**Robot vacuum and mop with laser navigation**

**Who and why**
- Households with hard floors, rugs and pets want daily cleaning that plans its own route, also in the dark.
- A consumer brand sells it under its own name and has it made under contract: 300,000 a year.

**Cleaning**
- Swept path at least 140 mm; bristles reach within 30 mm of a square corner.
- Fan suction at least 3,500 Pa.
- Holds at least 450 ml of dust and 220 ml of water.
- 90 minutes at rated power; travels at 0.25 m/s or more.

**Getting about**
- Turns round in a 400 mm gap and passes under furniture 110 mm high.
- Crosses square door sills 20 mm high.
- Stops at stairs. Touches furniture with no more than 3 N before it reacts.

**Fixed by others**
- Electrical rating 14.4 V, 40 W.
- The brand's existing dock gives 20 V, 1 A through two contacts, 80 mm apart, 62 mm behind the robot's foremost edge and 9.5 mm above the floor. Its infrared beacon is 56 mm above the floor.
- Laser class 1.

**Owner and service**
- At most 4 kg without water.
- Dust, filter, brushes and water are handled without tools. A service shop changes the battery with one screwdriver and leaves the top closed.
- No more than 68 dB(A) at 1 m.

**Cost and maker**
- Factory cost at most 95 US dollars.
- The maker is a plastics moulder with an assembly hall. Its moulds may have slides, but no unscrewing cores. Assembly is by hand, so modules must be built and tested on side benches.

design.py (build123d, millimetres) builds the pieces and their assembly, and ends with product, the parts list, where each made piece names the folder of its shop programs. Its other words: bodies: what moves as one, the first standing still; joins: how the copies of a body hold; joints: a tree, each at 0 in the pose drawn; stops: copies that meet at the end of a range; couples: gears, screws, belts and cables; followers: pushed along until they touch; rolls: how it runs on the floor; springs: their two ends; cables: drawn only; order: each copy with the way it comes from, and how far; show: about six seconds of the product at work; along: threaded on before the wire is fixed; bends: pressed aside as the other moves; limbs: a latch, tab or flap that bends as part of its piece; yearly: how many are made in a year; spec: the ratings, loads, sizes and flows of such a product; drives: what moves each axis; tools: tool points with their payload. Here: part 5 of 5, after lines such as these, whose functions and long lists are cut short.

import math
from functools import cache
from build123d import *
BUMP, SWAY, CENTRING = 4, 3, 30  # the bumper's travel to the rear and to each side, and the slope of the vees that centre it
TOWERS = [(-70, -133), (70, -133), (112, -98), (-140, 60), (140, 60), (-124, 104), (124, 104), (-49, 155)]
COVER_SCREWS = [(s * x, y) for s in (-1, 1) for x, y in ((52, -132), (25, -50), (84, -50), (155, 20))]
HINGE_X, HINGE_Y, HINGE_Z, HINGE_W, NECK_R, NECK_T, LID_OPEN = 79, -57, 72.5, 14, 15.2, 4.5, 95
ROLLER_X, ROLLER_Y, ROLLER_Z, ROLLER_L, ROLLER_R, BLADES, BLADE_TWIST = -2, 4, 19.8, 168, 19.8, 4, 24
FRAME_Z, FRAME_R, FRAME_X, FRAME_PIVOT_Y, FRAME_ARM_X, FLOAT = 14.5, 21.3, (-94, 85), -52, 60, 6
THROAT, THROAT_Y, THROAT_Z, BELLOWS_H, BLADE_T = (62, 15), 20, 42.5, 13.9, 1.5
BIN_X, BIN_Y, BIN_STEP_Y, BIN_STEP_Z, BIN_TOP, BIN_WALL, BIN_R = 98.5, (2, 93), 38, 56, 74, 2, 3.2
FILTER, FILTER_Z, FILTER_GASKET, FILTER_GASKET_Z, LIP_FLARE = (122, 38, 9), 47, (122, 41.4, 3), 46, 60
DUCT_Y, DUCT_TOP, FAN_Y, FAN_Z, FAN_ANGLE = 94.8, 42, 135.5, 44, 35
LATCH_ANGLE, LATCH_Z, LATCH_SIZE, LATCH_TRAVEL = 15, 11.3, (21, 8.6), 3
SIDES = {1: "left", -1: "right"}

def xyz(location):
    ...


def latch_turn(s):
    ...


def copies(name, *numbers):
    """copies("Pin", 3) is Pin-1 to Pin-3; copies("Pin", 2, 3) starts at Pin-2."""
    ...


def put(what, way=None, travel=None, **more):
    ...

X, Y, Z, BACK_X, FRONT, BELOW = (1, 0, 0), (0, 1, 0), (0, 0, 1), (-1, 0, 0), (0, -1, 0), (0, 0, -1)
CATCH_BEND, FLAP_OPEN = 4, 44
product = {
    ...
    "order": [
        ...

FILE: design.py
        put("@top", Z, 70), put(copies("Shell screw", len(TOWERS)), BELOW, 75),
        {"group": "roller gearbox", "steps": [put("Roller gear case-1"), put(["Axle bearing inner ring-3", "Axle bearing outer ring-3"], X, 20), put("Roller gear pin-1", X, 20), put(["Roller motor-1", "Roller motor rotor-1"], BACK_X, 25),
                                              put(copies("Roller motor screw", 2), X, 25), *[put(name, X, 25) for name in ("Roller pinion-1", "Roller drive-1", "Roller gear-1", "Roller gear cover-1")], put(copies("Gear cover screw", 3), X, 15)]},
        {"group": "roller module", "steps": [put("Roller frame-1"), put("Bellows-1", Z, 15), put("@roller gearbox", X, 50), put(copies("Gear case screw", 2), X, 30)]},
        put("@roller module", BELOW, 75), put("Battery-1", BELOW, 55), put(["Roller plug-1", "Battery plug-1"], BELOW, 20), put("Bottom cover-1", BELOW, 25), put(copies("Cover screw", len(COVER_SCREWS)), BELOW, 30),
        {"group": "roller", "steps": [put("Roller core-1"), put("Roller blades-1", in_place="poured"), put(["Cap bearing inner ring-1", "Cap bearing outer ring-1"], BACK_X, 12), put("Roller cap-1", BACK_X, 12)]},  # the blades are injected over the core
        put("@roller", path=[[-5, 0, 0], [0, 0, -50]]),
        {"group": "guard", "steps": [put("Roller guard-1"), put("Floor blade-1", BELOW, 10)]}, put("@guard", BELOW, 35),
        {"group": "side brush", "steps": [put(["Brush hub-1", *copies("Bristle tuft", 3)]), put("Brush arms-1", in_place="poured")]}, put("@side brush", BELOW, 30),  # the arms are injected over hub and tufts
        {"group": "tank", "steps": [put("Tank tray-1"), put("Drip strip-1", BELOW, 10), put("Water pump-1", Z, 15), put(copies("Tank latch", 2), Z, 15), put(copies("Latch spring", 2), Z, 15), put("Tank cover-1", Z, 15), put("Fill plug-1", Z, 15), put("Mop pad-1", BELOW, 10)]},
        put("@tank", Y, 160, aside={f"Tank latch-{n}": xyz(latch_turn(s) * Pos(-LATCH_TRAVEL, 0, 0)) for n, s in enumerate(SIDES, 1)})],
    "show": [
        {"move": {"lidar": 360, "side brush": 360, "roller": 720, "fan": 1440}, "seconds": 1, "steady": True},
        {"move": {"roll": 300, "lidar": 1260, "side brush": 1080, "roller": 2520, "fan": 5040, "roller frame": 3}, "seconds": 2, "steady": True},
        {"move": {"bumper": BUMP, "lidar": 1440, "side brush": 1260, "roller frame": 0}, "seconds": 0.4, "steady": True},
        {"move": {"roll": 180, "bumper": 0, "lidar": 1800, "side brush": 1440, "roller": 3600, "fan": 7200}, "seconds": 1},
        {"move": {"lid": LID_OPEN}, "seconds": 1}, {"move": {"bin catch": CATCH_BEND}, "seconds": 0.2}, {"move": {"bin": 60}, "seconds": 0.8}],
    "spec": {"size": [350, 353, None], "grams": 3500, "volts": 14.4, "watts": 40,
             "flows": [{"of": "air", "in": [ROLLER_X, THROAT_Y, FRAME_Z + 12], "out": [0, BIN_Y[1] - FILTER[2] - 4, FILTER_Z], "open": {"inlet flap": FLAP_OPEN}, "bore": 8},
                       {"of": "air", "in": [0, DUCT_Y + 2, FILTER_Z], "out": [0, FAN_Y, DUCT_TOP - 3], "bore": 12}]},
}
